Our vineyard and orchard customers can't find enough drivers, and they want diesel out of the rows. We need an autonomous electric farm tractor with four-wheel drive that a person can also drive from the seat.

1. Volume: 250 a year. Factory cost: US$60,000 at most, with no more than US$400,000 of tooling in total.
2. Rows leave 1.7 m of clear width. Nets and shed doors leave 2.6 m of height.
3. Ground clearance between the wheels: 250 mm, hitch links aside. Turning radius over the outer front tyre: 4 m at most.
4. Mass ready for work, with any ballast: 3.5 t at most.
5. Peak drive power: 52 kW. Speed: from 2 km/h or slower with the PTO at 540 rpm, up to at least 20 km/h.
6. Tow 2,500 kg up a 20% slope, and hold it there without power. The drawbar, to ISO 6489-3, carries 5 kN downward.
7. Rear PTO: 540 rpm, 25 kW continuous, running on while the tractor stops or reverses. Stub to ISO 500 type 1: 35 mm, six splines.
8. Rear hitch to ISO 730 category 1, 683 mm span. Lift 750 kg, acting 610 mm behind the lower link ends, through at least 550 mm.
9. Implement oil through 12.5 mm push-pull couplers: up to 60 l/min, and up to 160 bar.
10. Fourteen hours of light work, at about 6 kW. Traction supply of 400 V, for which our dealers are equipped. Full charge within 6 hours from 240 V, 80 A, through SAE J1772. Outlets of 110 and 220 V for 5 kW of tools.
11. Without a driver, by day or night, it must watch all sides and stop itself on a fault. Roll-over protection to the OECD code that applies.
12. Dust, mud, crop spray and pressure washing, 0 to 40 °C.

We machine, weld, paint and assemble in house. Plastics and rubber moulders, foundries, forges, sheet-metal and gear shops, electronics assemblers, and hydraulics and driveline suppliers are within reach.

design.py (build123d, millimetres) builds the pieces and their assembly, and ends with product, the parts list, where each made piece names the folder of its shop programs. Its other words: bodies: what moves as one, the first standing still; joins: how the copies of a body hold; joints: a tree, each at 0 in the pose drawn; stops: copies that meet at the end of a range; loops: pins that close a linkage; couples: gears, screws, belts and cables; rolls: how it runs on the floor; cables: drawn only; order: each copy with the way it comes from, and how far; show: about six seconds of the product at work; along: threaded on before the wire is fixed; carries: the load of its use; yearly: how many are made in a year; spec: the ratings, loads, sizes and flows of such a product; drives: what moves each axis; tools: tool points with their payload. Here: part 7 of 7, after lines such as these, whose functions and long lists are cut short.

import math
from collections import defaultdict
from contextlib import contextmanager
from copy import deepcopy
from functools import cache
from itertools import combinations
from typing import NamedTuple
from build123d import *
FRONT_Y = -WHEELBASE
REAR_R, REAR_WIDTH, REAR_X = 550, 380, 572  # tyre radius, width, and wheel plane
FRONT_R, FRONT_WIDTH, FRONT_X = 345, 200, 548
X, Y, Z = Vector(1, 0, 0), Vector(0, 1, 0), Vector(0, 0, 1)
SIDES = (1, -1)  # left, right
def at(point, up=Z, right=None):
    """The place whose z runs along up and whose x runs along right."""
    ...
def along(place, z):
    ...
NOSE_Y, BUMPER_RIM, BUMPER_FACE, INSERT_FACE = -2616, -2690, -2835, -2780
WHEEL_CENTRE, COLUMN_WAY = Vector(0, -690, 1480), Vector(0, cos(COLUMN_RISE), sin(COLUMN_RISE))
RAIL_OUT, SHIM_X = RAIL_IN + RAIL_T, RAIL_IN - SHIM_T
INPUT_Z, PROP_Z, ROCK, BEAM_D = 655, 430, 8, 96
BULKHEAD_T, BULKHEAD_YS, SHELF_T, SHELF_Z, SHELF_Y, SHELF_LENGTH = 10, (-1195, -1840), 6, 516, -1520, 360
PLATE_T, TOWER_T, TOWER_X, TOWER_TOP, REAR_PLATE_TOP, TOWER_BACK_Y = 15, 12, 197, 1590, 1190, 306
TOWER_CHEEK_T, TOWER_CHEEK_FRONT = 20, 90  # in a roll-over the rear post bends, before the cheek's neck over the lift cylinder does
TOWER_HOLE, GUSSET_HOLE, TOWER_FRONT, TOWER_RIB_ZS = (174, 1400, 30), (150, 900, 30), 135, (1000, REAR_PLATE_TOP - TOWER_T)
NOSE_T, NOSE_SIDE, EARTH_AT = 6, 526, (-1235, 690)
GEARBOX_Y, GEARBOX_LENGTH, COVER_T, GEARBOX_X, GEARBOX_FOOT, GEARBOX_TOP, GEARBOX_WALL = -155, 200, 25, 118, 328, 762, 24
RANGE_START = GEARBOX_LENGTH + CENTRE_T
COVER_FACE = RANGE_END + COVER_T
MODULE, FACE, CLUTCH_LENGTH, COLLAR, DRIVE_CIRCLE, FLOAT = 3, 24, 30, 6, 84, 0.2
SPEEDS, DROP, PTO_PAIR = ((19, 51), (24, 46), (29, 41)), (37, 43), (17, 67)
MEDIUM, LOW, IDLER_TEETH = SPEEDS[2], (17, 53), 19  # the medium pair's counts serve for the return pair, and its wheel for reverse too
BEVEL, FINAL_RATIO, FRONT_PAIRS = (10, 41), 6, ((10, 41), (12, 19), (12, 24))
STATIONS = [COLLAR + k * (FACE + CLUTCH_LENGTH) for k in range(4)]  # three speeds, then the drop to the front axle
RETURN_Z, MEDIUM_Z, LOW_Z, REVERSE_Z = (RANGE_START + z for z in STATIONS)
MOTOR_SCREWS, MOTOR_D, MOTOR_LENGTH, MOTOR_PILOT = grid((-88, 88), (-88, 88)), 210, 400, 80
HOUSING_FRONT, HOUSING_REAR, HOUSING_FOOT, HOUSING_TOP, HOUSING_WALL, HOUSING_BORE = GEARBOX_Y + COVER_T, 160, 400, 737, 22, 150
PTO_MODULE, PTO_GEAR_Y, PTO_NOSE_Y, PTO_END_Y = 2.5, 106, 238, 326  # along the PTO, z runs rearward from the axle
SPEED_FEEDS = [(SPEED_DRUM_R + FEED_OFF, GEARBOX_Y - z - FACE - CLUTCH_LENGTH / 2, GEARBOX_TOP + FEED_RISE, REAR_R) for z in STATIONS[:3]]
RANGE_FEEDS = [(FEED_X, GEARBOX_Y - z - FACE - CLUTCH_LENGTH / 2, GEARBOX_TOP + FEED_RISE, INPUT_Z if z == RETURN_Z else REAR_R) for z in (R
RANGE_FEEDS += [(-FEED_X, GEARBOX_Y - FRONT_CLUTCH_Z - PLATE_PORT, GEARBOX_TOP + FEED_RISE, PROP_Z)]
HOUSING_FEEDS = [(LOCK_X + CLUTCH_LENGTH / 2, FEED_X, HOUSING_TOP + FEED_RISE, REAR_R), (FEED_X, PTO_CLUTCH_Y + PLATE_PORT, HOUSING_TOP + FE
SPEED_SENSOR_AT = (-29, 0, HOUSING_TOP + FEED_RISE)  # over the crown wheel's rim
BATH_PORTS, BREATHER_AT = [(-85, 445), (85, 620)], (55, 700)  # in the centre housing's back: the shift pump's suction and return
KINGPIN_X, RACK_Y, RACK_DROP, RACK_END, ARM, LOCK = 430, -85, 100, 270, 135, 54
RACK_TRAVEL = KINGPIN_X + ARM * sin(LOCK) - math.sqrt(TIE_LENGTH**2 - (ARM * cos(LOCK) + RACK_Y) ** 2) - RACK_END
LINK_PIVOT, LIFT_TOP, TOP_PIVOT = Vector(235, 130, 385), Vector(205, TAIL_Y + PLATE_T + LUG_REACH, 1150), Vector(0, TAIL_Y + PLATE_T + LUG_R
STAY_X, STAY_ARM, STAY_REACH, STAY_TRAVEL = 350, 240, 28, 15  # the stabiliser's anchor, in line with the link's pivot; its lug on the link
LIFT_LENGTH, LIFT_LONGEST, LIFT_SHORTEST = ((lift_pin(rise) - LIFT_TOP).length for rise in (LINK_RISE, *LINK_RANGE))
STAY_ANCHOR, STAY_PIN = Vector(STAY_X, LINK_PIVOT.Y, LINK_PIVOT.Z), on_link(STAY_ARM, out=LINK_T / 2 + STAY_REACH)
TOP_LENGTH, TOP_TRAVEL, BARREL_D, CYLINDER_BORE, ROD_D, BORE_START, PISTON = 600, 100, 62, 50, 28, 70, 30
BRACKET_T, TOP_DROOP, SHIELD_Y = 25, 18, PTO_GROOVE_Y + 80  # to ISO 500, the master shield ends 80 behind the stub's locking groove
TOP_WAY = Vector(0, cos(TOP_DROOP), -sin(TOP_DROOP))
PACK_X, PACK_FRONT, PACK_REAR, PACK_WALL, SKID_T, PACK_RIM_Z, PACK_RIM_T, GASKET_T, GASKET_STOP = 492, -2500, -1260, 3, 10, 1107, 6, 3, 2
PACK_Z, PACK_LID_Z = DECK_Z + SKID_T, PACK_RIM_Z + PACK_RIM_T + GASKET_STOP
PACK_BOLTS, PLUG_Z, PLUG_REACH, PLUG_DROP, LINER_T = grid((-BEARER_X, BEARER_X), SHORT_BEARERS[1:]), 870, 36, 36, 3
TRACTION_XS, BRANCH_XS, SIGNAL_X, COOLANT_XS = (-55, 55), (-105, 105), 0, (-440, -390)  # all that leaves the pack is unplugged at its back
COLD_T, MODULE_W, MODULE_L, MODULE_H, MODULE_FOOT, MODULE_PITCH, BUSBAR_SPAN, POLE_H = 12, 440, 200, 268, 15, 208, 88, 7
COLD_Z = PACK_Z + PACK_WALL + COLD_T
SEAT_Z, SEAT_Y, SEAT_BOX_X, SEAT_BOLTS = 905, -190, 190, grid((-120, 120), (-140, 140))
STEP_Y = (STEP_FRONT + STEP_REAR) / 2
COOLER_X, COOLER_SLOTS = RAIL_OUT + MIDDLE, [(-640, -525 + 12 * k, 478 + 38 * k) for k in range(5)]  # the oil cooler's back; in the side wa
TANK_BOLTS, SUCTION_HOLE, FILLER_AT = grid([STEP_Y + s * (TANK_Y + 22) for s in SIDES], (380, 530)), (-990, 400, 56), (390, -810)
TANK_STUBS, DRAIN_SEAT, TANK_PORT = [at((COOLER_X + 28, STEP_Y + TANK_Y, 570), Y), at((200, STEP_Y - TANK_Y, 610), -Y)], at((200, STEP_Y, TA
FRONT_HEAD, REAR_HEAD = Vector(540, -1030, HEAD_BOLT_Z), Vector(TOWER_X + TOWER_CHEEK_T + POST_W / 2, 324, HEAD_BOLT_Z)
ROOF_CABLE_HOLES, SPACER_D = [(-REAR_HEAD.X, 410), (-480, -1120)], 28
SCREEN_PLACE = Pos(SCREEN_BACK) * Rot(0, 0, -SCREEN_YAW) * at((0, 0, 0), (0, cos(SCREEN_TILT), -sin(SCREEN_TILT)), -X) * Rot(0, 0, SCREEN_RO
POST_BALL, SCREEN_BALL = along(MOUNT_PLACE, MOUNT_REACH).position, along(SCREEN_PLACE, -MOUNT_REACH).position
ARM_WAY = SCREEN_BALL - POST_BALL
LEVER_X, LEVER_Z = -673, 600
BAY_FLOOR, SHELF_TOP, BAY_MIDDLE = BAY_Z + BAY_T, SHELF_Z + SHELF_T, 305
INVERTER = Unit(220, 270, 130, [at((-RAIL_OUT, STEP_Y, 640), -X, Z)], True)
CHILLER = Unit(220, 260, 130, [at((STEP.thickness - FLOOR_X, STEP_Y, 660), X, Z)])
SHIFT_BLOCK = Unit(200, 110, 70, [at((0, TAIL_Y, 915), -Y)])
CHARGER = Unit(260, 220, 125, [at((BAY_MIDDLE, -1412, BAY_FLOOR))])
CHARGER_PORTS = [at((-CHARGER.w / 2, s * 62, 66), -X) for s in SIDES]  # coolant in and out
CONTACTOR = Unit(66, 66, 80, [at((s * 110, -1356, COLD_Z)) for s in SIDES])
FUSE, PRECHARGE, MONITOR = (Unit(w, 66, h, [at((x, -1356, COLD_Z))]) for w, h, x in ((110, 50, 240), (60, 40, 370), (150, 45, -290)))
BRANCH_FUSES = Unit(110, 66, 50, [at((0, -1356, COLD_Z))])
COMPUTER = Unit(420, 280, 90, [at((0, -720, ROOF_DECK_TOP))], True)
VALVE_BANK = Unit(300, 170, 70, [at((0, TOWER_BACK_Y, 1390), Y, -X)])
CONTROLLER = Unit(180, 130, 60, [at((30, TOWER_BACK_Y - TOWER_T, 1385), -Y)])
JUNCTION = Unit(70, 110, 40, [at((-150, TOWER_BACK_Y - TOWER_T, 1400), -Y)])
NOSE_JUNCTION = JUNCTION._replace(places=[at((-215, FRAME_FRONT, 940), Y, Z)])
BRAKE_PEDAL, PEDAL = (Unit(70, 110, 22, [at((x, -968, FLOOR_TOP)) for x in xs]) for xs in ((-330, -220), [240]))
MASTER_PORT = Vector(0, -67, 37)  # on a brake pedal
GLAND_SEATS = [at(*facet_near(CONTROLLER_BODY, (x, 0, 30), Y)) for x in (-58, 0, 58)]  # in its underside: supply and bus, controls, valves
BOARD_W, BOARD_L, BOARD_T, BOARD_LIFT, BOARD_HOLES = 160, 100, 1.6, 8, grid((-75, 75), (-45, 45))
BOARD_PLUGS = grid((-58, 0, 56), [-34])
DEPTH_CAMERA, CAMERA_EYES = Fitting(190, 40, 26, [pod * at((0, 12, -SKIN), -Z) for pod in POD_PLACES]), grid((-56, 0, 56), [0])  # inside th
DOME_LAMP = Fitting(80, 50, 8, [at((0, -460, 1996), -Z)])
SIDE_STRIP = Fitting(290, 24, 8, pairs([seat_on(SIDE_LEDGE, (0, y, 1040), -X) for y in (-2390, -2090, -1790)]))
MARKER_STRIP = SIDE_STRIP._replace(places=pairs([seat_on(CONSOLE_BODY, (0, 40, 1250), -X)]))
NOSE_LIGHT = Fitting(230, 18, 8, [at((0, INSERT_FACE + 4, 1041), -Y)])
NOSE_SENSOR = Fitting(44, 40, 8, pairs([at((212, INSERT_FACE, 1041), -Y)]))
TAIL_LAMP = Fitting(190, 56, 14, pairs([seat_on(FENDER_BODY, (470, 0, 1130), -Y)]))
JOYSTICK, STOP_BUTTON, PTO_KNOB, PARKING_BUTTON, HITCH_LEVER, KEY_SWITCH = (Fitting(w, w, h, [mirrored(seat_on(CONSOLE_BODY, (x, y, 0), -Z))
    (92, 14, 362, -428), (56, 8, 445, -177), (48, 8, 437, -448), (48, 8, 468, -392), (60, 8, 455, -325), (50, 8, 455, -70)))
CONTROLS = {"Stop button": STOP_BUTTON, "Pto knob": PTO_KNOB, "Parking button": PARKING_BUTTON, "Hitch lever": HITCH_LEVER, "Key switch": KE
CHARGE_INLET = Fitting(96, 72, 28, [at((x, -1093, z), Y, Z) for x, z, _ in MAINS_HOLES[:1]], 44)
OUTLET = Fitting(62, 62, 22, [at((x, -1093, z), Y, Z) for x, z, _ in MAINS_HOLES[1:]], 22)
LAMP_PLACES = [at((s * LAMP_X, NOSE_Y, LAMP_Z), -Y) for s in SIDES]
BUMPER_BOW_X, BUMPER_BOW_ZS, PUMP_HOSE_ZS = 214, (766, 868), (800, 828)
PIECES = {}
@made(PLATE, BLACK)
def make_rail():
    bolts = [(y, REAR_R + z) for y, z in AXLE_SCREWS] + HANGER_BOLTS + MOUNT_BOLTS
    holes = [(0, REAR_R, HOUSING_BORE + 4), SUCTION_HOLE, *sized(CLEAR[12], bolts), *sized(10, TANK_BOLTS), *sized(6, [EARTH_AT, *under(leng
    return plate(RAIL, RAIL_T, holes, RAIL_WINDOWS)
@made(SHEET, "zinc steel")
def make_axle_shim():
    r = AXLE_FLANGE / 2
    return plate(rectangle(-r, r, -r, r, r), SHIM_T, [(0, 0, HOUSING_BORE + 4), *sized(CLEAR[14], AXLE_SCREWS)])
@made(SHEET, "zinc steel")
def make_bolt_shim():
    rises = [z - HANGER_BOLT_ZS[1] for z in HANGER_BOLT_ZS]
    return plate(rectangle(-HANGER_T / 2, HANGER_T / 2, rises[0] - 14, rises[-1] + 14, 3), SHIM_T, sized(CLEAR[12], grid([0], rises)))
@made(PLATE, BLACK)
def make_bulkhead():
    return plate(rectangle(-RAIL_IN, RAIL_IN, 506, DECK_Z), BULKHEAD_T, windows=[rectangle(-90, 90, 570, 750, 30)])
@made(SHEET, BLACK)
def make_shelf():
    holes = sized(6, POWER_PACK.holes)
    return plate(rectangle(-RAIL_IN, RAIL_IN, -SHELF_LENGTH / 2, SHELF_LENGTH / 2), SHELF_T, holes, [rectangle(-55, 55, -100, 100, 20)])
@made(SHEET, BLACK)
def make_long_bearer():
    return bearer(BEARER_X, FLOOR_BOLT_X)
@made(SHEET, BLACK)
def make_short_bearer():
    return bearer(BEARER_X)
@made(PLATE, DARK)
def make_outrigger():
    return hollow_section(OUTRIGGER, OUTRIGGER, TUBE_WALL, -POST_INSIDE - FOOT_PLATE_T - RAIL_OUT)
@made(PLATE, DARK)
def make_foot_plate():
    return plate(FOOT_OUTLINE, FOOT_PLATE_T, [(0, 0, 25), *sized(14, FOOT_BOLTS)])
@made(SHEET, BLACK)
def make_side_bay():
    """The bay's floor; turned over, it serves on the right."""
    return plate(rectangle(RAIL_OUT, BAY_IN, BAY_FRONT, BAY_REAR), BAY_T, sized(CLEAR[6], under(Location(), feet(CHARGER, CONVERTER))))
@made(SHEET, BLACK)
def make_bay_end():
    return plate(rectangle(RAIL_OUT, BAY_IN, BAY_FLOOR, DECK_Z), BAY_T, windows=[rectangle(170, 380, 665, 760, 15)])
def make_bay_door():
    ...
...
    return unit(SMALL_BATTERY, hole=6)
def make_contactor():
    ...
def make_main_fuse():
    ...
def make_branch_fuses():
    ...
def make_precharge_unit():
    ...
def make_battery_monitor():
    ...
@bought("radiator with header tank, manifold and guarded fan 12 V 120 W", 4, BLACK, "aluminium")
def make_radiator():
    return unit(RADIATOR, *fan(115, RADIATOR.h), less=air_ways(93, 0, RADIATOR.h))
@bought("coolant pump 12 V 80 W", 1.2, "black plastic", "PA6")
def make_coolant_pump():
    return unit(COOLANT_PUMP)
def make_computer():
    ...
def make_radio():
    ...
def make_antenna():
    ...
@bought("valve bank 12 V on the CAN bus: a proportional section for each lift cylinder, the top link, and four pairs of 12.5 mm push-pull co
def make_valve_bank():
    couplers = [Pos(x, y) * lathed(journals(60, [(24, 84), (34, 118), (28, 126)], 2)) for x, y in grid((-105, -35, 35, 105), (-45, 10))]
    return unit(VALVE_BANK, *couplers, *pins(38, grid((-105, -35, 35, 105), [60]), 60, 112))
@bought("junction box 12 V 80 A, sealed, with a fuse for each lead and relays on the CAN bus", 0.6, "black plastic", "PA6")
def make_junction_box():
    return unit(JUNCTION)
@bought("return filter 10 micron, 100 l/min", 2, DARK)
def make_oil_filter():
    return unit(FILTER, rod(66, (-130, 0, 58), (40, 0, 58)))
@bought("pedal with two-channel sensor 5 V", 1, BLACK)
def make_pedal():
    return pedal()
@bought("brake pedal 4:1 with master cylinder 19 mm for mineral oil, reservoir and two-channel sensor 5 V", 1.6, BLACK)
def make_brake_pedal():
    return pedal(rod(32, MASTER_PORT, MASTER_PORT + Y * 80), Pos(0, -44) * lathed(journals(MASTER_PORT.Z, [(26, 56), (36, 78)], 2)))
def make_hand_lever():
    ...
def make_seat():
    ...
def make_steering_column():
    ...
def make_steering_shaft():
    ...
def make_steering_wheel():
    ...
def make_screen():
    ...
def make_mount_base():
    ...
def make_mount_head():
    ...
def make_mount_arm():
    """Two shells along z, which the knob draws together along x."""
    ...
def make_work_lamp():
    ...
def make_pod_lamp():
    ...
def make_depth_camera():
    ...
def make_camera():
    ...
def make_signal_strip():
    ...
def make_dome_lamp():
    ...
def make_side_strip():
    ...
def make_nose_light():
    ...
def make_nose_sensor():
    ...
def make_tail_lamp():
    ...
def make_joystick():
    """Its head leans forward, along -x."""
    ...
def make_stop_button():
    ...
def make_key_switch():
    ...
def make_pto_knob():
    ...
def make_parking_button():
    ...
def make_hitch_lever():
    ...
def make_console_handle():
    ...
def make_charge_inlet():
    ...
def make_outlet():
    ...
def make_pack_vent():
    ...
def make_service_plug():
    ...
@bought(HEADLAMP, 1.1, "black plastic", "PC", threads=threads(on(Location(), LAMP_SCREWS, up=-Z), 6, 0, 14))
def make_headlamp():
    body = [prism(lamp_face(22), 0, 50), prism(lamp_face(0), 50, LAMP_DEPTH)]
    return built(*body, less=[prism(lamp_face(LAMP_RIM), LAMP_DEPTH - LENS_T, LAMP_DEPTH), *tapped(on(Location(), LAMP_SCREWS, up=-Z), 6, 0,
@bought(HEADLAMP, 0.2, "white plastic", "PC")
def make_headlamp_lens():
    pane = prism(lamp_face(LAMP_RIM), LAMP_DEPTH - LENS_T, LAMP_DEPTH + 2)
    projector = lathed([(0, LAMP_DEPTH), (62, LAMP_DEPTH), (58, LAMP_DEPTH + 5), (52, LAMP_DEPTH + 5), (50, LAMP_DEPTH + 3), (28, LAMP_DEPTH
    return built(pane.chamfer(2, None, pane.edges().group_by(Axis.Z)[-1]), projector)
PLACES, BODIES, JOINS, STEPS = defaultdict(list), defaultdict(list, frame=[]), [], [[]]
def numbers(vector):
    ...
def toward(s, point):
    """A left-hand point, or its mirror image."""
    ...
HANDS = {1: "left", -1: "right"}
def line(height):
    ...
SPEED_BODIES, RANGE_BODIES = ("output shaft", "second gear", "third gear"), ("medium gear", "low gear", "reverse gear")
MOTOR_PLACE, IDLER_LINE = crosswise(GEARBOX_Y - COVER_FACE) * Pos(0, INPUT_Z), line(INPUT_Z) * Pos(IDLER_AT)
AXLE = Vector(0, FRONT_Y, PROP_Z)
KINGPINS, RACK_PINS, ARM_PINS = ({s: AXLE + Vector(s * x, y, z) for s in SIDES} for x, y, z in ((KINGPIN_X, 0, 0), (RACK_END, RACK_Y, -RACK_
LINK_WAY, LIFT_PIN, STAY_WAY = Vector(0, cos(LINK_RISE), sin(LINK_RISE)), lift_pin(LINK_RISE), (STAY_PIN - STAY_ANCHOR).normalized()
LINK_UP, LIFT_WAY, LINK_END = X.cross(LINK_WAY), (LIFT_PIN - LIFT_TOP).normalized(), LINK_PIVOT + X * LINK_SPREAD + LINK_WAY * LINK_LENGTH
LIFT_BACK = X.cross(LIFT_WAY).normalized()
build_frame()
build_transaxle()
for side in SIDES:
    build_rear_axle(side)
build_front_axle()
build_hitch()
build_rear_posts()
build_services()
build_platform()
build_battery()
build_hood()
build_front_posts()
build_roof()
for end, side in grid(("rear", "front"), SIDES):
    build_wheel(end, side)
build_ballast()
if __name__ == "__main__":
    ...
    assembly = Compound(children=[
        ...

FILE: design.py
        *[place * make_grommet(20) for place in PLACES["Grommet 20"]],  # Grommet 20
        *[place * make_steering_column() for place in PLACES["Steering column"]],  # Steering column
        *[place * make_steering_shaft() for place in PLACES["Steering shaft"]],  # Steering shaft
        *[place * make_dash() for place in PLACES["Dash"]],  # Dash
        *[place * make_charge_inlet() for place in PLACES["Charge inlet"]],  # Charge inlet
        *[place * make_button_screw(5, 10) for place in PLACES["Button screw M5x10"]],  # Button screw M5x10
        *[place * make_outlet() for place in PLACES["Outlet"]],  # Outlet
        *[place * make_column_shroud() for place in PLACES["Column shroud"]],  # Column shroud
        *[place * make_tapping_screw() for place in PLACES["Tapping screw"]],  # Tapping screw
        *[place * make_steering_wheel() for place in PLACES["Steering wheel"]],  # Steering wheel
        *[place * make_seat() for place in PLACES["Seat"]],  # Seat
        *[place * make_hex_bolt(10, 25) for place in PLACES["Hex bolt M10x25"]],  # Hex bolt M10x25
        *[place * make_left_fender() for place in PLACES["Left fender"]],  # Left fender
        *[place * make_tail_lamp() for place in PLACES["Tail lamp"]],  # Tail lamp
        *[place * make_left_console() for place in PLACES["Left console"]],  # Left console
        *[place * make_side_strip() for place in PLACES["Side strip"]],  # Side strip
        *[place * make_right_fender() for place in PLACES["Right fender"]],  # Right fender
        *[place * make_right_console() for place in PLACES["Right console"]],  # Right console
        *[place * make_stop_button() for place in PLACES["Stop button"]],  # Stop button
        *[place * make_pto_knob() for place in PLACES["Pto knob"]],  # Pto knob
        *[place * make_parking_button() for place in PLACES["Parking button"]],  # Parking button
        *[place * make_hitch_lever() for place in PLACES["Hitch lever"]],  # Hitch lever
        *[place * make_key_switch() for place in PLACES["Key switch"]],  # Key switch
        *[place * make_spacer_ring() for place in PLACES["Spacer ring"]],  # Spacer ring
        *[place * make_console_handle() for place in PLACES["Console handle"]],  # Console handle
        *[place * make_joystick() for place in PLACES["Joystick"]],  # Joystick
        *[place * make_cap_screw(6, 30) for place in PLACES["Cap screw M6x30"]],  # Cap screw M6x30
        *[place * make_pack_lid() for place in PLACES["Pack lid"]],  # Pack lid
        *[place * make_lid_bow() for place in PLACES["Lid bow"]],  # Lid bow
        *[place * make_centre_bow() for place in PLACES["Centre bow"]],  # Centre bow
        *[place * make_hood_stay() for place in PLACES["Hood stay"]],  # Hood stay
        *[place * make_lid_liner() for place in PLACES["Lid liner"]],  # Lid liner
        *[place * make_pack_tub() for place in PLACES["Pack tub"]],  # Pack tub
        *[place * make_pack_side() for place in PLACES["Pack side"]],  # Pack side
        *[place * make_pack_rim() for place in PLACES["Pack rim"]],  # Pack rim
        *[place * make_pack_skid() for place in PLACES["Pack skid"]],  # Pack skid
        *[place * make_pack_strap() for place in PLACES["Pack strap"]],  # Pack strap
        *[place * make_pack_spine() for place in PLACES["Pack spine"]],  # Pack spine
        *[place * make_power_socket() for place in PLACES["Power socket"]],  # Power socket
        *[place * make_power_plug() for place in PLACES["Power plug"]],  # Power plug
        *[place * make_signal_socket() for place in PLACES["Signal socket"]],  # Signal socket
        *[place * make_signal_plug() for place in PLACES["Signal plug"]],  # Signal plug
        *[place * make_coolant_socket() for place in PLACES["Coolant socket"]],  # Coolant socket
        *[place * make_coolant_plug() for place in PLACES["Coolant plug"]],  # Coolant plug
        *[place * make_pack_vent() for place in PLACES["Pack vent"]],  # Pack vent
        *[place * make_button_screw(5, 8) for place in PLACES["Button screw M5x8"]],  # Button screw M5x8
        *[place * make_service_plug() for place in PLACES["Service plug"]],  # Service plug
        *[place * make_cold_plate() for place in PLACES["Cold plate"]],  # Cold plate
        *[place * make_battery_module() for place in PLACES["Battery module"]],  # Battery module
        *[place * make_cap_screw(8, 40) for place in PLACES["Cap screw M8x40"]],  # Cap screw M8x40
        *[place * make_contactor() for place in PLACES["Contactor"]],  # Contactor
        *[place * make_main_fuse() for place in PLACES["Main fuse"]],  # Main fuse
        *[place * make_branch_fuses() for place in PLACES["Branch fuses"]],  # Branch fuses
        *[place * make_precharge_unit() for place in PLACES["Precharge unit"]],  # Precharge unit
        *[place * make_battery_monitor() for place in PLACES["Battery monitor"]],  # Battery monitor
        *[place * make_busbar() for place in PLACES["Busbar"]],  # Busbar
        *[place * make_cap_screw(8, 16) for place in PLACES["Cap screw M8x16"]],  # Cap screw M8x16
        *[place * make_pack_gasket() for place in PLACES["Pack gasket"]],  # Pack gasket
        *[place * make_cap_screw(12, 35) for place in PLACES["Cap screw M12x35"]],  # Cap screw M12x35
        *[place * make_left_side_panel() for place in PLACES["Left side panel"]],  # Left side panel
        *[place * make_left_hood_side() for place in PLACES["Left hood side"]],  # Left hood side
        *[place * make_side_pad() for place in PLACES["Side pad"]],  # Side pad
        *[place * make_left_pack_cover() for place in PLACES["Left pack cover"]],  # Left pack cover
        *[place * make_sealing_washer() for place in PLACES["Sealing washer"]],  # Sealing washer
        *[place * make_bay_door() for place in PLACES["Bay door"]],  # Bay door
        *[place * make_left_bay_cover() for place in PLACES["Left bay cover"]],  # Left bay cover
        *[place * make_left_cheek() for place in PLACES["Left cheek"]],  # Left cheek
        *[place * make_right_side_panel() for place in PLACES["Right side panel"]],  # Right side panel
        *[place * make_right_hood_side() for place in PLACES["Right hood side"]],  # Right hood side
        *[place * make_right_pack_cover() for place in PLACES["Right pack cover"]],  # Right pack cover
        *[place * make_right_bay_cover() for place in PLACES["Right bay cover"]],  # Right bay cover
        *[place * make_right_cheek() for place in PLACES["Right cheek"]],  # Right cheek
        *[place * make_hood_centre() for place in PLACES["Hood centre"]],  # Hood centre
        *[place * make_wing_plate() for place in PLACES["Wing plate"]],  # Wing plate
        *[place * make_hood_lid() for place in PLACES["Hood lid"]],  # Hood lid
        *[place * make_cap_spacer() for place in PLACES["Cap spacer"]],  # Cap spacer
        *[place * make_dash_cap() for place in PLACES["Dash cap"]],  # Dash cap
        *[place * make_button_screw(6, 30) for place in PLACES["Button screw M6x30"]],  # Button screw M6x30
        *[place * make_nose_insert() for place in PLACES["Nose insert"]],  # Nose insert
        *[place * make_nose_light() for place in PLACES["Nose light"]],  # Nose light
        *[place * make_nose_sensor() for place in PLACES["Nose sensor"]],  # Nose sensor
        *[place * make_bumper() for place in PLACES["Bumper"]],  # Bumper
        *[place * make_bumper_plate() for place in PLACES["Bumper plate"]],  # Bumper plate
        *[place * make_post_foot() for place in PLACES["Post foot"]],  # Post foot
        *[place * make_left_post() for place in PLACES["Left post"]],  # Left post
        *[place * make_post_gusset() for place in PLACES["Post gusset"]],  # Post gusset
        *[place * make_hex_bolt(14, 70) for place in PLACES["Hex bolt M14x70"]],  # Hex bolt M14x70
        *[place * make_right_post() for place in PLACES["Right post"]],  # Right post
        *[place * make_grab_handle() for place in PLACES["Grab handle"]],  # Grab handle
        *[place * make_lever_bracket() for place in PLACES["Lever bracket"]],  # Lever bracket
        *[place * make_hand_lever() for place in PLACES["Hand lever"]],  # Hand lever
        *[place * make_mount_base() for place in PLACES["Mount base"]],  # Mount base
        *[place * make_mount_arm() for place in PLACES["Mount arm"]],  # Mount arm
        *[place * make_mount_head() for place in PLACES["Mount head"]],  # Mount head
        *[place * make_screen() for place in PLACES["Screen"]],  # Screen
        *[place * make_cap_screw(4, 12) for place in PLACES["Cap screw M4x12"]],  # Cap screw M4x12
        *[place * make_cap_screw(5, 10) for place in PLACES["Cap screw M5x10"]],  # Cap screw M5x10
        *[place * make_roof_underside() for place in PLACES["Roof underside"]],  # Roof underside
        *[place * make_work_lamp() for place in PLACES["Work lamp"]],  # Work lamp
        *[place * make_pod_lamp() for place in PLACES["Pod lamp"]],  # Pod lamp
        *[place * make_camera() for place in PLACES["Camera"]],  # Camera
        *[place * make_signal_strip() for place in PLACES["Signal strip"]],  # Signal strip
        *[place * make_dome_lamp() for place in PLACES["Dome lamp"]],  # Dome lamp
        *[place * make_depth_camera() for place in PLACES["Depth camera"]],  # Depth camera
        *[place * make_pod_window() for place in PLACES["Pod window"]],  # Pod window
        *[place * make_button_screw(5, 12) for place in PLACES["Button screw M5x12"]],  # Button screw M5x12
        *[place * make_roof_deck() for place in PLACES["Roof deck"]],  # Roof deck
        *[place * make_front_roof_beam() for place in PLACES["Front roof beam"]],  # Front roof beam
        *[place * make_rear_roof_beam() for place in PLACES["Rear roof beam"]],  # Rear roof beam
        *[place * make_beam_sleeve() for place in PLACES["Beam sleeve"]],  # Beam sleeve
        *[place * make_roof_runner() for place in PLACES["Roof runner"]],  # Roof runner
        *[place * make_corner_standoff() for place in PLACES["Corner standoff"]],  # Corner standoff
        *[place * make_eave_standoff() for place in PLACES["Eave standoff"]],  # Eave standoff
        *[place * make_grille_arm() for place in PLACES["Grille arm"]],  # Grille arm
        *[place * make_roof_grille() for place in PLACES["Roof grille"]],  # Roof grille
        *[place * make_roof_lip() for place in PLACES["Roof lip"]],  # Roof lip
        *[place * make_computer() for place in PLACES["Computer"]],  # Computer
        *[place * make_radio() for place in PLACES["Radio"]],  # Radio
        *[place * make_antenna() for place in PLACES["Antenna"]],  # Antenna
        *[place * make_button_screw(4, 8) for place in PLACES["Button screw M4x8"]],  # Button screw M4x8
        *[place * make_post_head() for place in PLACES["Post head"]],  # Post head
        *[place * make_hex_bolt(12, 85) for place in PLACES["Hex bolt M12x85"]],  # Hex bolt M12x85
        *[place * make_nut(12) for place in PLACES["Nut M12"]],  # Nut M12
        *[place * make_roof() for place in PLACES["Roof"]],  # Roof
        *[place * make_hex_bolt(16, 90) for place in PLACES["Hex bolt M16x90"]],  # Hex bolt M16x90
        *[place * make_hub_extension() for place in PLACES["Hub extension"]],  # Hub extension
        *[place * make_rear_rim() for place in PLACES["Rear rim"]],  # Rear rim
        *[place * make_rear_disc() for place in PLACES["Rear disc"]],  # Rear disc
        *[place * make_hex_bolt(16, 45) for place in PLACES["Hex bolt M16x45"]],  # Hex bolt M16x45
        *[place * make_tyre_valve() for place in PLACES["Tyre valve"]],  # Tyre valve
        *[place * make_rear_tyre() for place in PLACES["Rear tyre"]],  # Rear tyre
        *[place * make_hex_bolt(16, 160) for place in PLACES["Hex bolt M16x160"]],  # Hex bolt M16x160
        *[place * make_front_rim() for place in PLACES["Front rim"]],  # Front rim
        *[place * make_front_disc() for place in PLACES["Front disc"]],  # Front disc
        *[place * make_front_tyre() for place in PLACES["Front tyre"]],  # Front tyre
        *[place * make_hex_bolt(14, 22) for place in PLACES["Hex bolt M14x22"]],  # Hex bolt M14x22
        *[place * make_ballast_weight() for place in PLACES["Ballast weight"]],  # Ballast weight
        *[place * make_ballast_rod() for place in PLACES["Ballast rod"]],  # Ballast rod
        *[place * make_large_washer() for place in PLACES["Large washer"]],  # Large washer
    ])

# ---------------------------------------------------------------- how it moves


def joint(name, on, at, axis, limits=None, kind="hinge", moves=None, **more):
    return {"name": name, "type": kind, "on": on, "moves": moves or name, "at": numbers(at), "axis": numbers(axis), **({"range": list(limits)} if limits else {}), **more}


def couple(follows, drive, ratio, between, unit=False):
    return {"follows": follows, "drive": drive, "ratio": ratio, "between": between, **({"unit": True} if unit else {})}


def copy_of(piece, s):
    return f"{piece}-{1 + (s < 0)}"


REAR_CENTRE = Vector(0, 0, REAR_R)
JOINTS = [
    joint("differential", "frame", REAR_CENTRE, X),
    joint("output shaft", "frame", line(REAR_R).position, Y),
    joint("input shaft", "frame", line(INPUT_Z).position, Y),
    *(joint(body, "frame", along(line(REAR_R), z + FACE / 2).position, Y) for body, z in zip(SPEED_BODIES[1:], STATIONS[1:])),
    joint("countershaft", "frame", along(line(REAR_R), RANGE_START).position, Y),
    *(joint(body, "frame", along(line(REAR_R), z + FACE / 2).position, Y) for body, z in zip(RANGE_BODIES, (MEDIUM_Z, LOW_Z, REVERSE_Z))),
    joint("idler", "frame", along(IDLER_LINE, REVERSE_Z + FACE / 2).position, Y),
    joint("drop shaft", "frame", line(PROP_Z).position, Y),
    joint("pto", "frame", REAR_CENTRE + Y * PTO_NOSE_Y, Y),
    joint("axle rocking", "frame", AXLE, Y, (-ROCK, ROCK), moves="front axle", holds_by="load"),
    joint("front differential", "front axle", AXLE, X),
    joint("steering", "front axle", AXLE + Vector(0, RACK_Y, -RACK_DROP), X, (-round(RACK_TRAVEL, 1), round(RACK_TRAVEL, 1)), "slide", "steering rod"),
    joint("steering wheel", "frame", WHEEL_CENTRE, COLUMN_WAY),
    joint("top link", "frame", TOP_PIVOT, X, (0, TOP_DROOP + 70)),  # from its rest; on an implement it follows the hitch from 5 to 69 degrees
    # The roof, the post and the arm's slot bound the screen's aim
    joint("screen arm", "frame", POST_BALL, ARM_WAY.normalized(), kind="ball", range={"tilt": [-14, 4], "lean": [-60, 45], "turn": [-18, 12]}, holds_by=["Mount base-1", "Mount arm-1"]),
    joint("screen", "screen arm", SCREEN_BALL, Plane(SCREEN_PLACE).z_dir, kind="ball", range={"tilt": [-16, 12], "lean": [-45, 40], "turn": [-8, 15]}, holds_by=["Mount arm-1", "Mount head-1"]),
    joint("top link rod", "top link", TOP_PIVOT + TOP_WAY * TOP_LENGTH, TOP_WAY, (-TOP_TRAVEL, TOP_TRAVEL), "slide"),
]
COUPLES = [
    couple("differential", "rear left wheel", FINAL_RATIO, ["Sun gear-1", "Planet carrier-1"], True),
    couple("rear right wheel", "differential", 1 / FINAL_RATIO, ["Planet carrier-2", "Sun gear-2"], True),
    couple("output shaft", "differential", -BEVEL[1] / BEVEL[0], ["Bevel pinion-1", "Differential-1"], True),
    couple("input shaft", "output shaft", -SPEEDS[0][1] / SPEEDS[0][0], ["Input shaft-1", "First gear-1"]),
    *(couple(f"{rank.lower()} gear", "input shaft", -pinion / wheel, [f"{rank} gear-1", f"{rank} pinion-1"]) for rank, (pinion, wheel) in zip(("Second", "Third"), SPEEDS[1:])),
    couple("countershaft", "input shaft", -MEDIUM[1] / MEDIUM[0], ["Countershaft-1", "Return gear-1"]),
    couple("medium gear", "input shaft", -MEDIUM[0] / MEDIUM[1], ["Third gear-2", "Motor shaft-1"]),
    couple("low gear", "input shaft", -LOW[0] / LOW[1], ["Low gear-1", "Motor shaft-1"]),
    couple("idler", "input shaft", -LOW[0] / IDLER_TEETH, ["Idler gear-1", "Motor shaft-1"]),
    couple("reverse gear", "idler", -IDLER_TEETH / MEDIUM[1], ["Third gear-3", "Idler gear-1"]),
    couple("drop shaft", "output shaft", -DROP[0] / DROP[1], ["Drop gear-1", "Drop pinion-1"]),
    couple("pto", "input shaft", -PTO_PAIR[0] / PTO_PAIR[1], ["Pto gear-1", "Pto shaft-1"]),
    couple("front differential", "drop shaft", -FRONT_PAIRS[0][0] / FRONT_PAIRS[0][1], ["Front differential-1", "Front pinion-1"], True),
]
LOOPS = []
for s, side in HANDS.items():
    out = X * s
    JOINTS += [
        joint(f"rear {side} wheel", "frame", REAR_CENTRE + out * REAR_X, X),
        joint(f"{side} knuckle", "front axle", KINGPINS[s], Z),
        joint(f"{side} tie rod", "steering rod", RACK_PINS[s], Z),
        joint(f"{side} kingpin shaft", "front axle", KINGPINS[s], Z),
        joint(f"front {side} wheel", f"{side} knuckle", (s * FRONT_X, FRONT_Y, FRONT_R), X),
        joint(f"{side} pivot", "frame", toward(s, LINK_PIVOT), X),
        joint(f"{side} link", f"{side} pivot", toward(s, LINK_PIVOT), LINK_UP),
        joint(f"{side} stabiliser", f"{side} pivot", toward(s, STAY_ANCHOR), LINK_UP),
        joint(f"{side} sway", f"{side} stabiliser", toward(s, STAY_PIN), toward(s, STAY_WAY), (-STAY_TRAVEL, STAY_TRAVEL), "slide", f"{side} stabiliser rod", holds_by=[copy_of("Stabiliser sleeve", s), copy_of("Stabiliser rod", s)]),
        joint(f"{side} barrel pin", "frame", toward(s, LIFT_TOP), X),
        joint(f"{side} barrel", f"{side} barrel pin", toward(s, LIFT_TOP), LIFT_BACK),
        joint(f"{side} lift", f"{side} barrel", toward(s, LIFT_PIN), toward(s, -LIFT_WAY), (round(LIFT_LENGTH - LIFT_LONGEST + 0.05, 1), round(LIFT_LENGTH - LIFT_SHORTEST - 0.05, 1)), "slide", f"{side} rod"),
    ]
    COUPLES += [
        couple(f"{side} kingpin shaft", "front differential", -s * FRONT_PAIRS[1][0] / FRONT_PAIRS[1][1], [copy_of("Kingpin shaft", s), "Front differential-1"], True),
        couple(f"front {side} wheel", f"{side} kingpin shaft", s * FRONT_PAIRS[2][0] / FRONT_PAIRS[2][1], [copy_of("Front hub", s), copy_of("Kingpin shaft", s)], True),
    ]
    LOOPS += [
        {"between": [f"{side} tie rod", f"{side} knuckle"], "at": numbers(ARM_PINS[s]), "axis": [0, 0, 1]},
        {"between": [f"{side} rod", f"{side} link"], "at": numbers(toward(s, LIFT_PIN)), "axis": [1, 0, 0], "type": "ball"},
        {"between": [f"{side} stabiliser rod", f"{side} link"], "at": numbers(toward(s, STAY_PIN)), "axis": numbers(LINK_UP)},
    ]

MOTOR_RATED, MOTOR_PEAK, MOTOR_RPM, PRESSURE, STEERING_PRESSURE = 133, 260, 4200, 17.7, 10.8  # N m, rpm, N/mm2
FIRST_RATIO = FINAL_RATIO * BEVEL[1] / BEVEL[0] * SPEEDS[0][1] / SPEEDS[0][0]


def cylinder(name, by, rod_d, pressure, speed):
    peak = round(pressure * math.pi / 4 * (CYLINDER_BORE**2 - rod_d**2))
    return {"joint": name, "by": by, "rated": round(0.9 * peak), "peak": peak, "speed": speed, "brake": True}


# The motor drives all four wheels and the PTO: its whole torque in first gear, direct, is stated at one wheel
# In the lower ranges the inverter holds the wheels' torque to that figure.
# Each lift cylinder has a valve section and a position sensor of its own, by which the two links are kept level.
DRIVES = [
    {"joint": "rear left wheel", "by": ["Motor stator-1", "Motor rotor-1"], "rated": round(0.9 * MOTOR_RATED * FIRST_RATIO), "peak": round(0.9 * MOTOR_PEAK * FIRST_RATIO), "speed": round(6 * MOTOR_RPM / FIRST_RATIO), "brake": True},
    cylinder("steering", ["Axle beam-1", "Steering rod-1"], RACK_D, STEERING_PRESSURE, 100),
    *(cylinder(f"{side} lift", [copy_of("Lift barrel", s), copy_of("Lift rod", s)], ROD_D, PRESSURE, 110) for s, side in HANDS.items()),
    cylinder("top link rod", ["Top link barrel-1", "Top link rod-1"], ROD_D, PRESSURE, 80),
]

# ---------------------------------------------------------------- cables and hoses
#
# Supply rails
#   400 V, 250 A: ten modules in series, split in the middle by the service plug, through the main fuse, two contactors and the precharge relay.
#       It is insulated from the frame, and monitored. Two plugs and 50 mm2 feed the inverter (200 A) and, through it, the power pack (35 A) and the chiller (3 A).
#       The branch fuses and two more plugs feed the export inverter (16 A, fused 25 A, 2 x 4 mm2) and the charger (48 A, fused 63 A, 2 x 10 mm2), and that the converter (6 A).
#   240 V AC, 80 A: charge inlet to charger, 2 x 25 mm2 with earth and pilot.  110 V and 220 V AC, 30 A: export inverter to each outlet, 3 x 6 mm2.
#       Straps earth their cases and the battery's to the rails.
#   12 V, 150 A: converter to service battery, two cables of 50 mm2. Both trunks start in the converter's fuse box, behind its main relay: the front one
#       (fused 30 A, 2 x 6 mm2) ends in the nose's junction box, the rear one (fused 80 A, 2 x 16 mm2) in the tower's, which feeds the roof.
#       Each lead that leaves a junction box has its own fuse and relay, and each tap on the rear trunk its own cores from the fuse box.
#       The key or the battery monitor closes the main relay; with the key out only key, monitor and charger have 12 V, by a 5 A core. The trunks carry the CAN bus.
#   5 V, 0.5 A: regulator on the controller board, for its chips and the pedal and lever sensors.
# Drivers and inputs
#   Traction motor: inverter, three phase cables and the resolver lead.
#   The controller board's fourteen outputs: on the shift block, three speeds, four ranges, PTO, front drive, differential lock, parking release,
#       and the left and right service brake for driving without a driver; and the stop lamps.
#   Brakes without the controller: each pedal's master cylinder has a line to a shuttle valve in the shift block, which passes the higher pressure on to that side's
#       service piston. The parking lever's second pole has a lead of its own to the block, in series with the release valve's coil.
#   Its twelve inputs: three pedals of two channels, hitch lever, parking lever, parking button on the console, PTO switch, seat switch, and one spare.
#   On the bus, with drivers of their own: joystick, valve bank, automatic steering, the lift, steering and brake pressure sensors, shift pump, chiller, charger,
#       battery monitor and both junction boxes. The shift block reads the speed sensor on the crown wheel; that and the motor's resolver give each clutch's slip.
#   Contactors and precharge: battery monitor.  Radiator fan, coolant pump and front lamps: the nose's junction box.  Oil cooler's fan and the other lamps: the tower's.
#   Cameras, radio, antennas and screen: computer.
#   Key: in series with the inverter's safe torque off and the valve supply.
#   Charging with the key out: the inlet's pilot wakes the charger, whose control lead wakes the battery monitor; that closes the contactors and the main relay,
#       runs pump and fan, and sets the current over the bus.
#   Stop button: in series with those two, and with the contactor coils. Without the valve supply the parking springs apply.
# Work oil: tank to power pack, on to the valve bank and the steering unit; the valve bank returns through the filter and the cooler.
# Gear oil: the shift block's pump draws from the bath, and has a hose to each clutch and to each of the brakes' four pistons.
# Coolant, two circuits: radiator, pump, inverter, motor and charger, at up to 70 C; and chiller and cold plate, at 25 C.

HIGH_VOLTS, LOW_VOLTS, EARTH, HOSE = "orange rubber", "black rubber", "green rubber", "black rubber"


def cable(d, finish, *points):
    """Through points (x, y, z), or (x, y, z, body) off the frame; each corner is rounded."""
    corners, bodies = [Vector(*p[:3]) for p in map(tuple, points)], [(*p, "frame")[3] for p in map(tuple, points)]
    runs = list(zip(corners, corners[1:]))
    room = [(b - a).length * (0.48 if 0 < k < len(runs) - 1 else 0.95) for k, (a, b) in enumerate(runs)]
    eases, through = [0, *(min(3.5 * d, *pair) for pair in zip(room, room[1:])), 0], []
    for k, (a, b) in enumerate(runs):
        way = (b - a).normalized()
        through += [[bodies[k], numbers(a + way * eases[k]), numbers(way)], [bodies[k + 1], numbers(b - way * eases[k + 1]), numbers(way)]]
    return {"d": d, "finish": finish, "through": through}


def lead(place, *points, d=5, back=22):
    """From a Fitting, through its panel."""
    plane = Plane(place)
    return cable(d, LOW_VOLTS, plane.origin, plane.origin - plane.z_dir * back, *points)


def roof_lead(place):
    x, y, _ = place.position
    if FRONT_HEAD.Y < y < REAR_HEAD.Y:
        return lead(place, (math.copysign(345, x), y, 2068), (math.copysign(345, x), -720 + y / 20, 2068), (math.copysign(COMPUTER.w / 2, x), -720 + y / 20, 2068))
    lane, end = 0.35 * x + 60 * (abs(x) < 1), -720 + math.copysign(COMPUTER.length / 2, y)
    return lead(place, (0.7 * x + 40 * (abs(x) < 1), y - math.copysign(110, y), 2080), (lane, y - math.copysign(200, y), 2104), (lane, end, 2104))


def hitch_hose(x, body, eye, way, run, d=14):
    """From the underside of the valve bank to a cylinder's port."""
    back = X.cross(way).normalized()
    port = eye + way * run + back * (BARREL_D / 2 + 18)
    return cable(d, HOSE, (x, 360, 1305), (x, 360, 1230), (*(port + back * 90 + Z * 80 + X * (x - port.X) / 2), body), (*(port + back * 55), body), (*port, body))


def top_link_hose(x, run):
    """It comes down beside the link, to a banjo on the port's side, so the raised link does not press it against the rear plate."""
    port = TOP_PIVOT + TOP_WAY * run + X.cross(TOP_WAY) * (BARREL_D / 2 + 9)
    lane = port + X * (x - 100)
    return cable(14, HOSE, (x, 360, 1305), (x, 360, 1250), (lane.X, 360, 1150), *((*p, "top link") for p in (lane + TOP_WAY * 105, lane, port - X * 11)))


def clutch_hose(lane, feed):
    """From under the shift block, along the top of the gearbox, to the head of a feed pipe."""
    x, y, top, _ = feed
    return cable(8, HOSE, (lane, 150, SHIFT_FOOT), (lane, 150, UNDER_FLOOR), (lane, y, top + 12), (x - math.copysign(9, x), y, top + 12))


def to_shift_block(lane):
    """Back under the floor, and up into the shift block."""
    return (lane, -1000, UNDER_FLOOR), (lane, 150, UNDER_FLOOR), (lane, 150, SHIFT_FOOT)


def brake_line(pedal_place, x, y, lane):
    """From a master cylinder, down through the floor at (x, y)."""
    port = pedal_place.position + MASTER_PORT
    return cable(6, HOSE, port, (port.X, y, port.Z), (x, y, port.Z), (x, y, UNDER_FLOOR), *to_shift_block(lane))


def from_plug(x, z):
    """Down out of a plug at the pack's back."""
    return (x, PLUG_Y, PLUG_Z - PLUG_DROP + 5), (x, PLUG_Y, z)


def to_socket(x):
    """Into a socket, from inside the pack."""
    return (x, PACK_REAR - 35, PLUG_Z), (x, PACK_REAR - 5, PLUG_Z)


def to_inverter(x, y, z):
    """Out through the right rail's window, into the inverter's front."""
    return (x, y, z), (x, STEP_Y - INVERTER.length / 2 - 12 * (x > -RAIL_OUT - 40), z)


def past_cheek(s):
    """From a side wall, round the front of the tower's cheek, to the junction box."""
    return (s * (TOWER_X + 35), TOWER_CHEEK_FRONT + 4, 1260), (s * (TOWER_X - 20), TOWER_CHEEK_FRONT + 4, 1260), *TO_BOX


def from_gland(k, *points, d=12):
    """From a plug on the controller board, down through its gland."""
    x, y = BOARD_PLUGS[k]
    seat = along(CONTROLLER.places[0], GASKET_STOP) * GLAND_SEATS[k]
    plug, above = ((CONTROLLER.places[0] * Pos(x, y, z)).position for z in (BOARD_LIFT + 10, 32))
    return cable(d, LOW_VOLTS, plug, above, along(seat, 75).position, *points)


POLE_TOP, UNIT_Y, PLUG_Y, UNDER_FLOOR, SHIFT_FOOT = COLD_Z + MODULE_H + POLE_H + 7, CONTACTOR.places[0].position.Y, PACK_REAR + PLUG_REACH, 778, 860
MOTOR_FRONT, PUMP_REAR, NEAR_LANE, FAR_LANE = GEARBOX_Y - COVER_FACE - MOTOR_LENGTH, SHELF_Y + 140, -1112, -1152
REAR_SPLICE, BOX = (-22, -1170, 735), along(JUNCTION.places[0], JUNCTION.h / 2).position
TO_BOX = [(BOX.X, 160, 1262), BOX - Y * 80, BOX - Y * (JUNCTION.h / 2)]
NOSE_BOX = along(NOSE_JUNCTION.places[0], JUNCTION.h / 2).position
TO_NOSE_BOX = [(-60, -2580, 1040), (-60, NOSE_BOX.Y, NOSE_BOX.Z), NOSE_BOX + X * (JUNCTION.length / 2 + 12)]
CHARGER_IN, CHARGER_OUT = ((CHARGER.places[0] * along(port, 16)).position for port in CHARGER_PORTS)

CABLES = [
    # inside the pack
    cable(16, HIGH_VOLTS, (44, -1470, POLE_TOP + 1), (44, UNIT_Y, POLE_TOP + 1), (265, UNIT_Y, POLE_TOP + 1), (265, UNIT_Y, COLD_Z + FUSE.h)),
    cable(16, HIGH_VOLTS, (215, UNIT_Y, COLD_Z + FUSE.h), (215, UNIT_Y, 980), (110, UNIT_Y, 980), (110, UNIT_Y, COLD_Z + CONTACTOR.h)),
    cable(16, HIGH_VOLTS, (-44, -1470, POLE_TOP + 1), (-44, UNIT_Y, POLE_TOP + 1), (-110, UNIT_Y, 1000), (-110, UNIT_Y, COLD_Z + CONTACTOR.h)),
    cable(6, HIGH_VOLTS, (370, UNIT_Y, COLD_Z + PRECHARGE.h), (370, UNIT_Y, 885), (370, -1412, 885), (130, -1412, 885), (130, -1389, 885)),
    cable(6, LOW_VOLTS, (-215, UNIT_Y, 845), (-143, UNIT_Y, 845)),
    cable(6, LOW_VOLTS, (-290, -1401, 850), (-290, -1414, 850), (-290, -1414, 950), (-290, -1430, 950)),
    cable(6, LOW_VOLTS, (-290, -1311, 850), (-290, -1290, 850), (-200, -1292, 935), (SIGNAL_X, -1300, 935), *to_socket(SIGNAL_X)),
    *(cable(16, HOSE, (x, PACK_REAR - 60, COLD_Z), (x, PACK_REAR - 60, PLUG_Z), to_socket(x)[1]) for x in COOLANT_XS),
    # drive
    *(cable(16, HIGH_VOLTS, *from_plug(x, z), (x, FAR_LANE, z), *to_inverter(-215, FAR_LANE, z)) for x, z in zip(TRACTION_XS, (697, 675))),
    *(cable(16, HIGH_VOLTS, (-65, MOTOR_FRONT - 10, z), (-65, NEAR_LANE, z), *to_inverter(-170, NEAR_LANE, z)) for z in (610, 630, 650)),
    cable(6, LOW_VOLTS, (-30, MOTOR_FRONT, 674), (-30, NEAR_LANE, 674), *to_inverter(-170, NEAR_LANE, 674)),
    cable(6, LOW_VOLTS, REAR_SPLICE, (-70, NEAR_LANE - 20, 700), *to_inverter(-190, NEAR_LANE, 698)),
    cable(16, HIGH_VOLTS, (-35, PUMP_REAR, 590), (-35, FAR_LANE, 590), *to_inverter(-215, FAR_LANE, 590)),
    cable(10, HIGH_VOLTS, (-235, STEP_Y + INVERTER.length / 2, 575), (-235, -705, 575), (-385, -705, 575), (-385, STEP_Y + CHILLER.length / 2, 575)),
    cable(6, LOW_VOLTS, *from_plug(SIGNAL_X, REAR_SPLICE[2]), REAR_SPLICE),
    cable(6, LOW_VOLTS, (-22, -1430, 754), (-45, -1430, SHELF_TOP + 170)),
    cable(6, LOW_VOLTS, REAR_SPLICE, (-45, -1085, 760), (-45, -1085, 1180), (-35, -1085, 1220)),
    cable(5, LOW_VOLTS, (-30, -2000, 735), (-30, -2100, 650), (0, FRONT_Y, 580, "front axle"), (0, FRONT_Y, PROP_Z + 88, "front axle")),
    # charger, converter and service battery; charge inlet and outlets
    cable(10, HIGH_VOLTS, (BAY_MIDDLE, -1534, 647), (BAY_MIDDLE, -1593, 647)),
    cable(6, LOW_VOLTS, (BAY_MIDDLE - CHARGER.w / 2, -1450, 728), (50, -1450, 728), (45, -1290, 718), (-22, -1228, 718), REAR_SPLICE),
    *(cable(14, LOW_VOLTS, (190, -1678, z), (-190, -1678, z)) for z in (676, 694)),
    *(cable(d, HIGH_VOLTS, p, (p.X, y, p.Z), (x, y, 930), (x, y, 700), (x, -1302, 700))
      for d, p, x, y in zip((24, 16, 16), (place.position for place in CHARGE_INLET.places + OUTLET.places), (300, -295, -330), (-1224, -1204, -1224))),
    cable(8, EARTH, (190, -1208, PACK_Z), (190, -1208, 830), (190, -1175, 820), (175, -1185, 720), (170, *EARTH_AT), (RAIL_OUT + 6, *EARTH_AT)),
    # rear trunk, roof trunk and screen lead
    cable(20, LOW_VOLTS, (190, -1622, 680), (112, -1622, 680), (105, -1560, 762), (-22, -1480, 762), (-22, -1300, 735), REAR_SPLICE, (-112, -1030, 776), (-112, 125, 776), (-112, 125, 1230), BOX - Z * 160, BOX - Z * 67),
    cable(16, LOW_VOLTS, BOX + Z * 67, BOX + Z * 140, (-175, 360, 1650), (-REAR_HEAD.X, 400, 1730), (*ROOF_CABLE_HOLES[0], 1990), (*ROOF_CABLE_HOLES[0], 2114), (-120, 220, 2114), (-30, -400, 2114), (-30, -490, 2065), (-30, -568, 2065)),
    cable(10, LOW_VOLTS, *((*(SCREEN_PLACE * Pos(0, -drop, 28)).position, "screen") for drop in (108, 150)), (-470, -1070, 1770), (-480, -1120, 1880), (-480, -1120, 2078), (-330, -1120, 2078), (-300, -1105, 2104), (-190, -940, 2104), (-190, -860, 2104)),
    cable(6, LOW_VOLTS, (100, -1130, 2060), (75, -1130, 2060), (75, -1105, 2104), (75, -860, 2104)),
    cable(5, LOW_VOLTS, (45, -1170, 2052), (100, -1170, 2052)),
    cable(5, LOW_VOLTS, (0, 498, 2052), (0, 460, 2052), (0, 410, 2104), (0, -580, 2104)),
    lead(DOME_LAMP.places[0], (20, -480, 2060), (20, -568, 2060)),
    *(roof_lead(place) for f in ROOF_FITTINGS.values() if f is not DOME_LAMP for place in f.places),
    *(roof_lead(place * at((0, 0, DEPTH_CAMERA.depth), -Z)) for place in DEPTH_CAMERA.places),
    # controller board: supply and bus, controls, valves; junction box to valve bank, shift pump and oil cooler
    from_gland(0, (-128, 266, 1255), (-128, 266, BOX.Z - JUNCTION.length / 2)),
    from_gland(1, (-20, 240, 1225), (-128, 215, 1262), (-128, 215, 1370), (-128, BOX.Y - JUNCTION.h / 2, 1370)),
    from_gland(2, (20, 175, 1210), (20, 175, 982), d=14),
    cable(10, LOW_VOLTS, (-125, 266, BOX.Z + JUNCTION.length / 2), (-125, 266, 1500), (TOWER_HOLE[0], 255, 1500), (TOWER_HOLE[0], 255, TOWER_HOLE[1]), (TOWER_HOLE[0], 350, TOWER_HOLE[1]), (VALVE_BANK.w / 2, 350, TOWER_HOLE[1])),
    cable(8, LOW_VOLTS, (-20, 175, 982), (-20, 175, 1200), (-80, 160, 1262), *TO_BOX),
    cable(6, LOW_VOLTS, (COOLER_X + 38, -430, 660), (COOLER_X + 38, -380, 660), (170, -330, 740), (170, 80, 740), (170, 80, 1080), (60, 120, 1230), *TO_BOX),
    # front trunk, from the fuse box to the nose's junction box; from there to fan, pump and lamps
    cable(12, LOW_VOLTS, (190, -1652, 680), (110, -1652, 680), (80, -1660, 760), (-30, -1740, 760), (-30, -1800, 735), (-30, -2500, 735), (-60, -2580, 780), (-90, -2585, 830), NOSE_BOX - Z * 100, NOSE_BOX - Z * (JUNCTION.w / 2)),
    cable(6, LOW_VOLTS, (-85, NOSE_Y, 875), (-85, -2585, 875), (-85, NOSE_BOX.Y, NOSE_BOX.Z), TO_NOSE_BOX[-1]),
    cable(6, LOW_VOLTS, (290, -2650, 857), (290, -2650, 940), (170, -2650, 1020), (150, -2580, 1020), *TO_NOSE_BOX),
    *(lead(place, (0.9 * place.position.X - 20, -2650, 1040), (0.7 * place.position.X - 20, -2590, 1040), *TO_NOSE_BOX) for place in NOSE_LIGHT.places + NOSE_SENSOR.places),
    # controls
    *(lead(f.places[0], (-340, f.places[0].position.Y + 40, 1280), (-340, 40, 1280), (-340, 100, 1260), (-270, 100, 1260), *past_cheek(-1)) for f in (JOYSTICK, *CONTROLS.values())),
    *(cable(5, LOW_VOLTS, (x, -1035, 806), (x, -1100, 806), (math.copysign(60, x), -1100, 806), (math.copysign(60, x), -1100, 765), REAR_SPLICE) for x in (p.position.X for p in BRAKE_PEDAL.places + PEDAL.places)),
    cable(5, LOW_VOLTS, (0, -220, SEAT_Z), (0, -220, 830), (-65, -220, 810), (-65, -220, 776), (-112, -220, 776)),
    *(cable(5, LOW_VOLTS, (LEVER_X + 30, -1190, 650 - dz), (-600, -1190, 650 - dz), (-590, -1122, 650 - dz), (-300, -1135, 650 - dz), (-250, -1135, 728 - dz), (-100, -1135, 728 - dz), *onward)
      for dz, onward in ((0, [REAR_SPLICE]), (7, [(-96, -1120, UNDER_FLOOR + 6), *to_shift_block(-96)]))),
    *(brake_line(place, *way) for place, way in zip(BRAKE_PEDAL.places, ((-56, -1074, -82), (-68, -1060, -89)))),
    cable(5, LOW_VOLTS, Vector(SPEED_SENSOR_AT) + Z * 16, (-60, 0, SPEED_SENSOR_AT[2] + 16), (-60, 150, SPEED_SENSOR_AT[2] + 16), (-60, 150, SHIFT_FOOT)),
    # coolant
    *(cable(16, HOSE, (130, -2640, z), (250, -2640, z)) for z in PUMP_HOSE_ZS),
    cable(16, HOSE, (-60, NOSE_Y, 705), (-60, -1800, 705), (-108, -1710, 645), (-108, -1320, 645), (-65, -1240, 645), (-65, FAR_LANE, 645), *to_inverter(-215, FAR_LANE, 645)),
    cable(16, HOSE, (-35, MOTOR_FRONT + 30, 722), (-35, NEAR_LANE, 722), *to_inverter(-205, NEAR_LANE, 722)),
    cable(16, HOSE, (76, MOTOR_FRONT + 30, 700), (76, -1250, 700), (76, CHARGER_IN.Y, CHARGER_IN.Z), CHARGER_IN),
    cable(16, HOSE, CHARGER_OUT, (108, CHARGER_OUT.Y, CHARGER_OUT.Z), (108, -1570, 645), (108, -1710, 645), (60, -1800, 705), (60, NOSE_Y, 705)),
    *(cable(16, HOSE, *from_plug(x, 700), (x, STEP_Y - CHILLER.length / 2, 700)) for x in COOLANT_XS),
    # work oil: suction, pressure and return; steering; hitch
    cable(32, HOSE, (94, SUCTION_HOLE[0] - 24, SUCTION_HOLE[1]), (94, -1190, SUCTION_HOLE[1]), (30, -1290, 590), (30, PUMP_REAR, 590)),
    cable(24, HOSE, (45, PUMP_REAR, 640), (55, -1190, 625), (112, -1100, 640), (114, -1010, 776), (114, 125, 776), (114, 125, 1050), (86, 345, 1050), (82, 345, 1305)),
    cable(24, HOSE, (55, 335, 1305), (55, 335, 1085), (48, 70, 1085), (200, 70, 1020), (215, 90, 740), (200, -250, 740), (200, -250, 680)),
    cable(24, HOSE, (162, -292, 640), (162, -325, 640), (COOLER_X + 26, -368, 595), (COOLER_X + 26, -418, 590)),
    cable(24, HOSE, (COOLER_X + 28, -662, 570), along(TANK_STUBS[0], 15).position),
    cable(12, HOSE, (10, PUMP_REAR, 650), (10, -1065, 650), (10, -1065, 1213)),
    cable(16, HOSE, (-10, -1065, 1213), (-10, -1065, 770), (35, -1095, 735), (35, NEAR_LANE, 600), (200, NEAR_LANE - 10, 610), along(TANK_STUBS[1], 15).position),
    *(hitch_hose(s * x, f"{side} barrel", toward(s, LIFT_TOP), toward(s, LIFT_WAY), run, d)
      for s, side in HANDS.items() for x, run, d in ((105, BORE_START + 12, 14), (125, BORE_START + PISTON + LIFT_LONGEST - LIFT_SHORTEST - 12, 14), (142, BORE_START + 18, 5))),
    *(top_link_hose(x, run) for x, run in ((-15, BORE_START + 12), (15, BORE_START + PISTON + 2 * TOP_TRAVEL - 12))),
    # gear oil
    *(clutch_hose(34 - 9 * k, feed) for k, feed in enumerate(HOUSING_FEEDS[1:] + SPEED_FEEDS + RANGE_FEEDS + HOUSING_FEEDS[:1])),
    *(cable(12, HOSE, (x, HOUSING_REAR + 12, z + 9), (x, HOUSING_REAR + 12, SHIFT_FOOT)) for x, z in BATH_PORTS),
]
for s in SIDES:
    lamp, marker, tail = (places[s < 0] for places in (LAMP_PLACES, MARKER_STRIP.places, TAIL_LAMP.places))
    traction, branch, branch_d = TRACTION_XS[s > 0], BRANCH_XS[s > 0], 18 if s > 0 else 14
    CABLES += [
        cable(16, HIGH_VOLTS, (s * 44, -2422, POLE_TOP + 1), (s * 44, -2482, POLE_TOP + 1), (s * 10, -2482, 1062), (s * 10, PACK_FRONT, 1062)),
        cable(16, HIGH_VOLTS, (s * 88, -1323, PLUG_Z + 5), *to_socket(traction)),
        cable(10, HIGH_VOLTS, (s * 77, UNIT_Y, 850), (s * 55, UNIT_Y, 850)),
        cable(branch_d, HIGH_VOLTS, (s * 35, UNIT_Y, COLD_Z + BRANCH_FUSES.h), (s * 35, UNIT_Y, 925), (branch, -1300, 925), *to_socket(branch)),
        cable(branch_d, HIGH_VOLTS, *from_plug(branch, 750), (branch, -1420, 705), (s * 175, -1420, 705)),
        cable(8, EARTH, (s * 210, -1302, 715), (s * 210, -1240, 715), (s * 170, *EARTH_AT), (s * (RAIL_OUT + 6), *EARTH_AT)),
        lead(lamp, *TO_NOSE_BOX, d=6, back=40),
        cable(5, LOW_VOLTS, *TO_NOSE_BOX[::-1], (s * 505, -2560, 1040), (s * 505, *STRIP_LEAD), (s * 533, *STRIP_LEAD)),
        *(lead(place, (s * 533, *STRIP_LEAD), d=4, back=11) for place in SIDE_STRIP.places if place.position.X * s > 0),
        lead(marker, (s * 340, 100, 1260), (s * 270, 100, 1260), *past_cheek(s)),
        lead(tail, (s * 340, 300, 1180), (s * 340, 250, 1180), (s * 275, 250, 1180), (s * 280, 110, 1225), *past_cheek(s), back=30),
        cable(10, HOSE, (s * 25, -1085, 1208), (s * 25, -1085, 762), (18 + s * 9, -1170, 738), (18 + s * 9, -1870, 738), (s * 45, -2000, 680), (s * 80, -2200, 660), (s * 80, -2255, 560), (s * 80, FRONT_Y + RACK_Y - 8, 420, "front axle"), (s * 80, FRONT_Y + RACK_Y, 361, "front axle")),
        *(cable(8, HOSE, (s * SHIFT_BLOCK.w / 2, y, GUSSET_HOLE[1]), (s * (x + 22), y, GUSSET_HOLE[1]), (s * x, BRAKE_PORT_Y, 700), (s * x, BRAKE_PORT_Y, REAR_R + 15)) for x, y in ((152, 145), (172, 155))),
    ]

product = {
    "name": "Autonomous electric farm tractor",
    "yearly": 250,
    "pieces": PIECES,
    "bodies": dict(BODIES),
    "joins": JOINS,
    "joints": JOINTS,
    "stops": [{"joint": "axle rocking", "at": -s * ROCK, "between": ["Axle beam-1", copy_of("Rail", s)]} for s in SIDES] + [{"joint": "top link", "at": 0, "between": ["Top link barrel-1", "Top link rest-1"]}],
    "loops": LOOPS,
    "couples": COUPLES,
    "drives": DRIVES,
    "rolls": {"along": [0, -1, 0], "wheels": [[f"{end} {side} wheel", copy_of(f"{end.capitalize()} tyre", s)] for end in ("rear", "front") for s, side in HANDS.items()], "driven_by": "rear left wheel"},
    # 750 kg act 610 behind the balls, on an implement; they are stated at the balls
    "tools": [{"on": copy_of("Ball end", s), "at": numbers(toward(s, LINK_END)), "payload_kg": 375} for s in SIDES],
    "carries": [{"on": ["Seat-1"], "newtons": 1200}, {"on": ["Drawbar-1"], "newtons": 5000}],
    "cables": CABLES,
    "order": STEPS[0],
    "show": [
        {"light": True, "move": {"left lift": -80, "right lift": -80, "top link rod": 50}, "seconds": 1},
        {"move": {"rear left wheel": 120}, "seconds": 2, "steady": True},
        {"move": {"left lift": 160, "right lift": 160, "top link rod": -50}, "seconds": 1.2},
        {"move": {"steering": 95, "steering wheel": 570, "rear left wheel": 160}, "seconds": 1.3},
        {"move": {"steering": -95, "steering wheel": -570}, "seconds": 1.5},
    ],
    # 2,610 kg base mass, plus twelve ballast plates. The watts are the motor's peak; the hours are the most, in light work at about 6 kW
    "spec": {"size": [None, 1524, 2340], "grams": 2610000 + 12 * 31000, "volts": 400, "watts": 52000, "run_hours": 14},
}
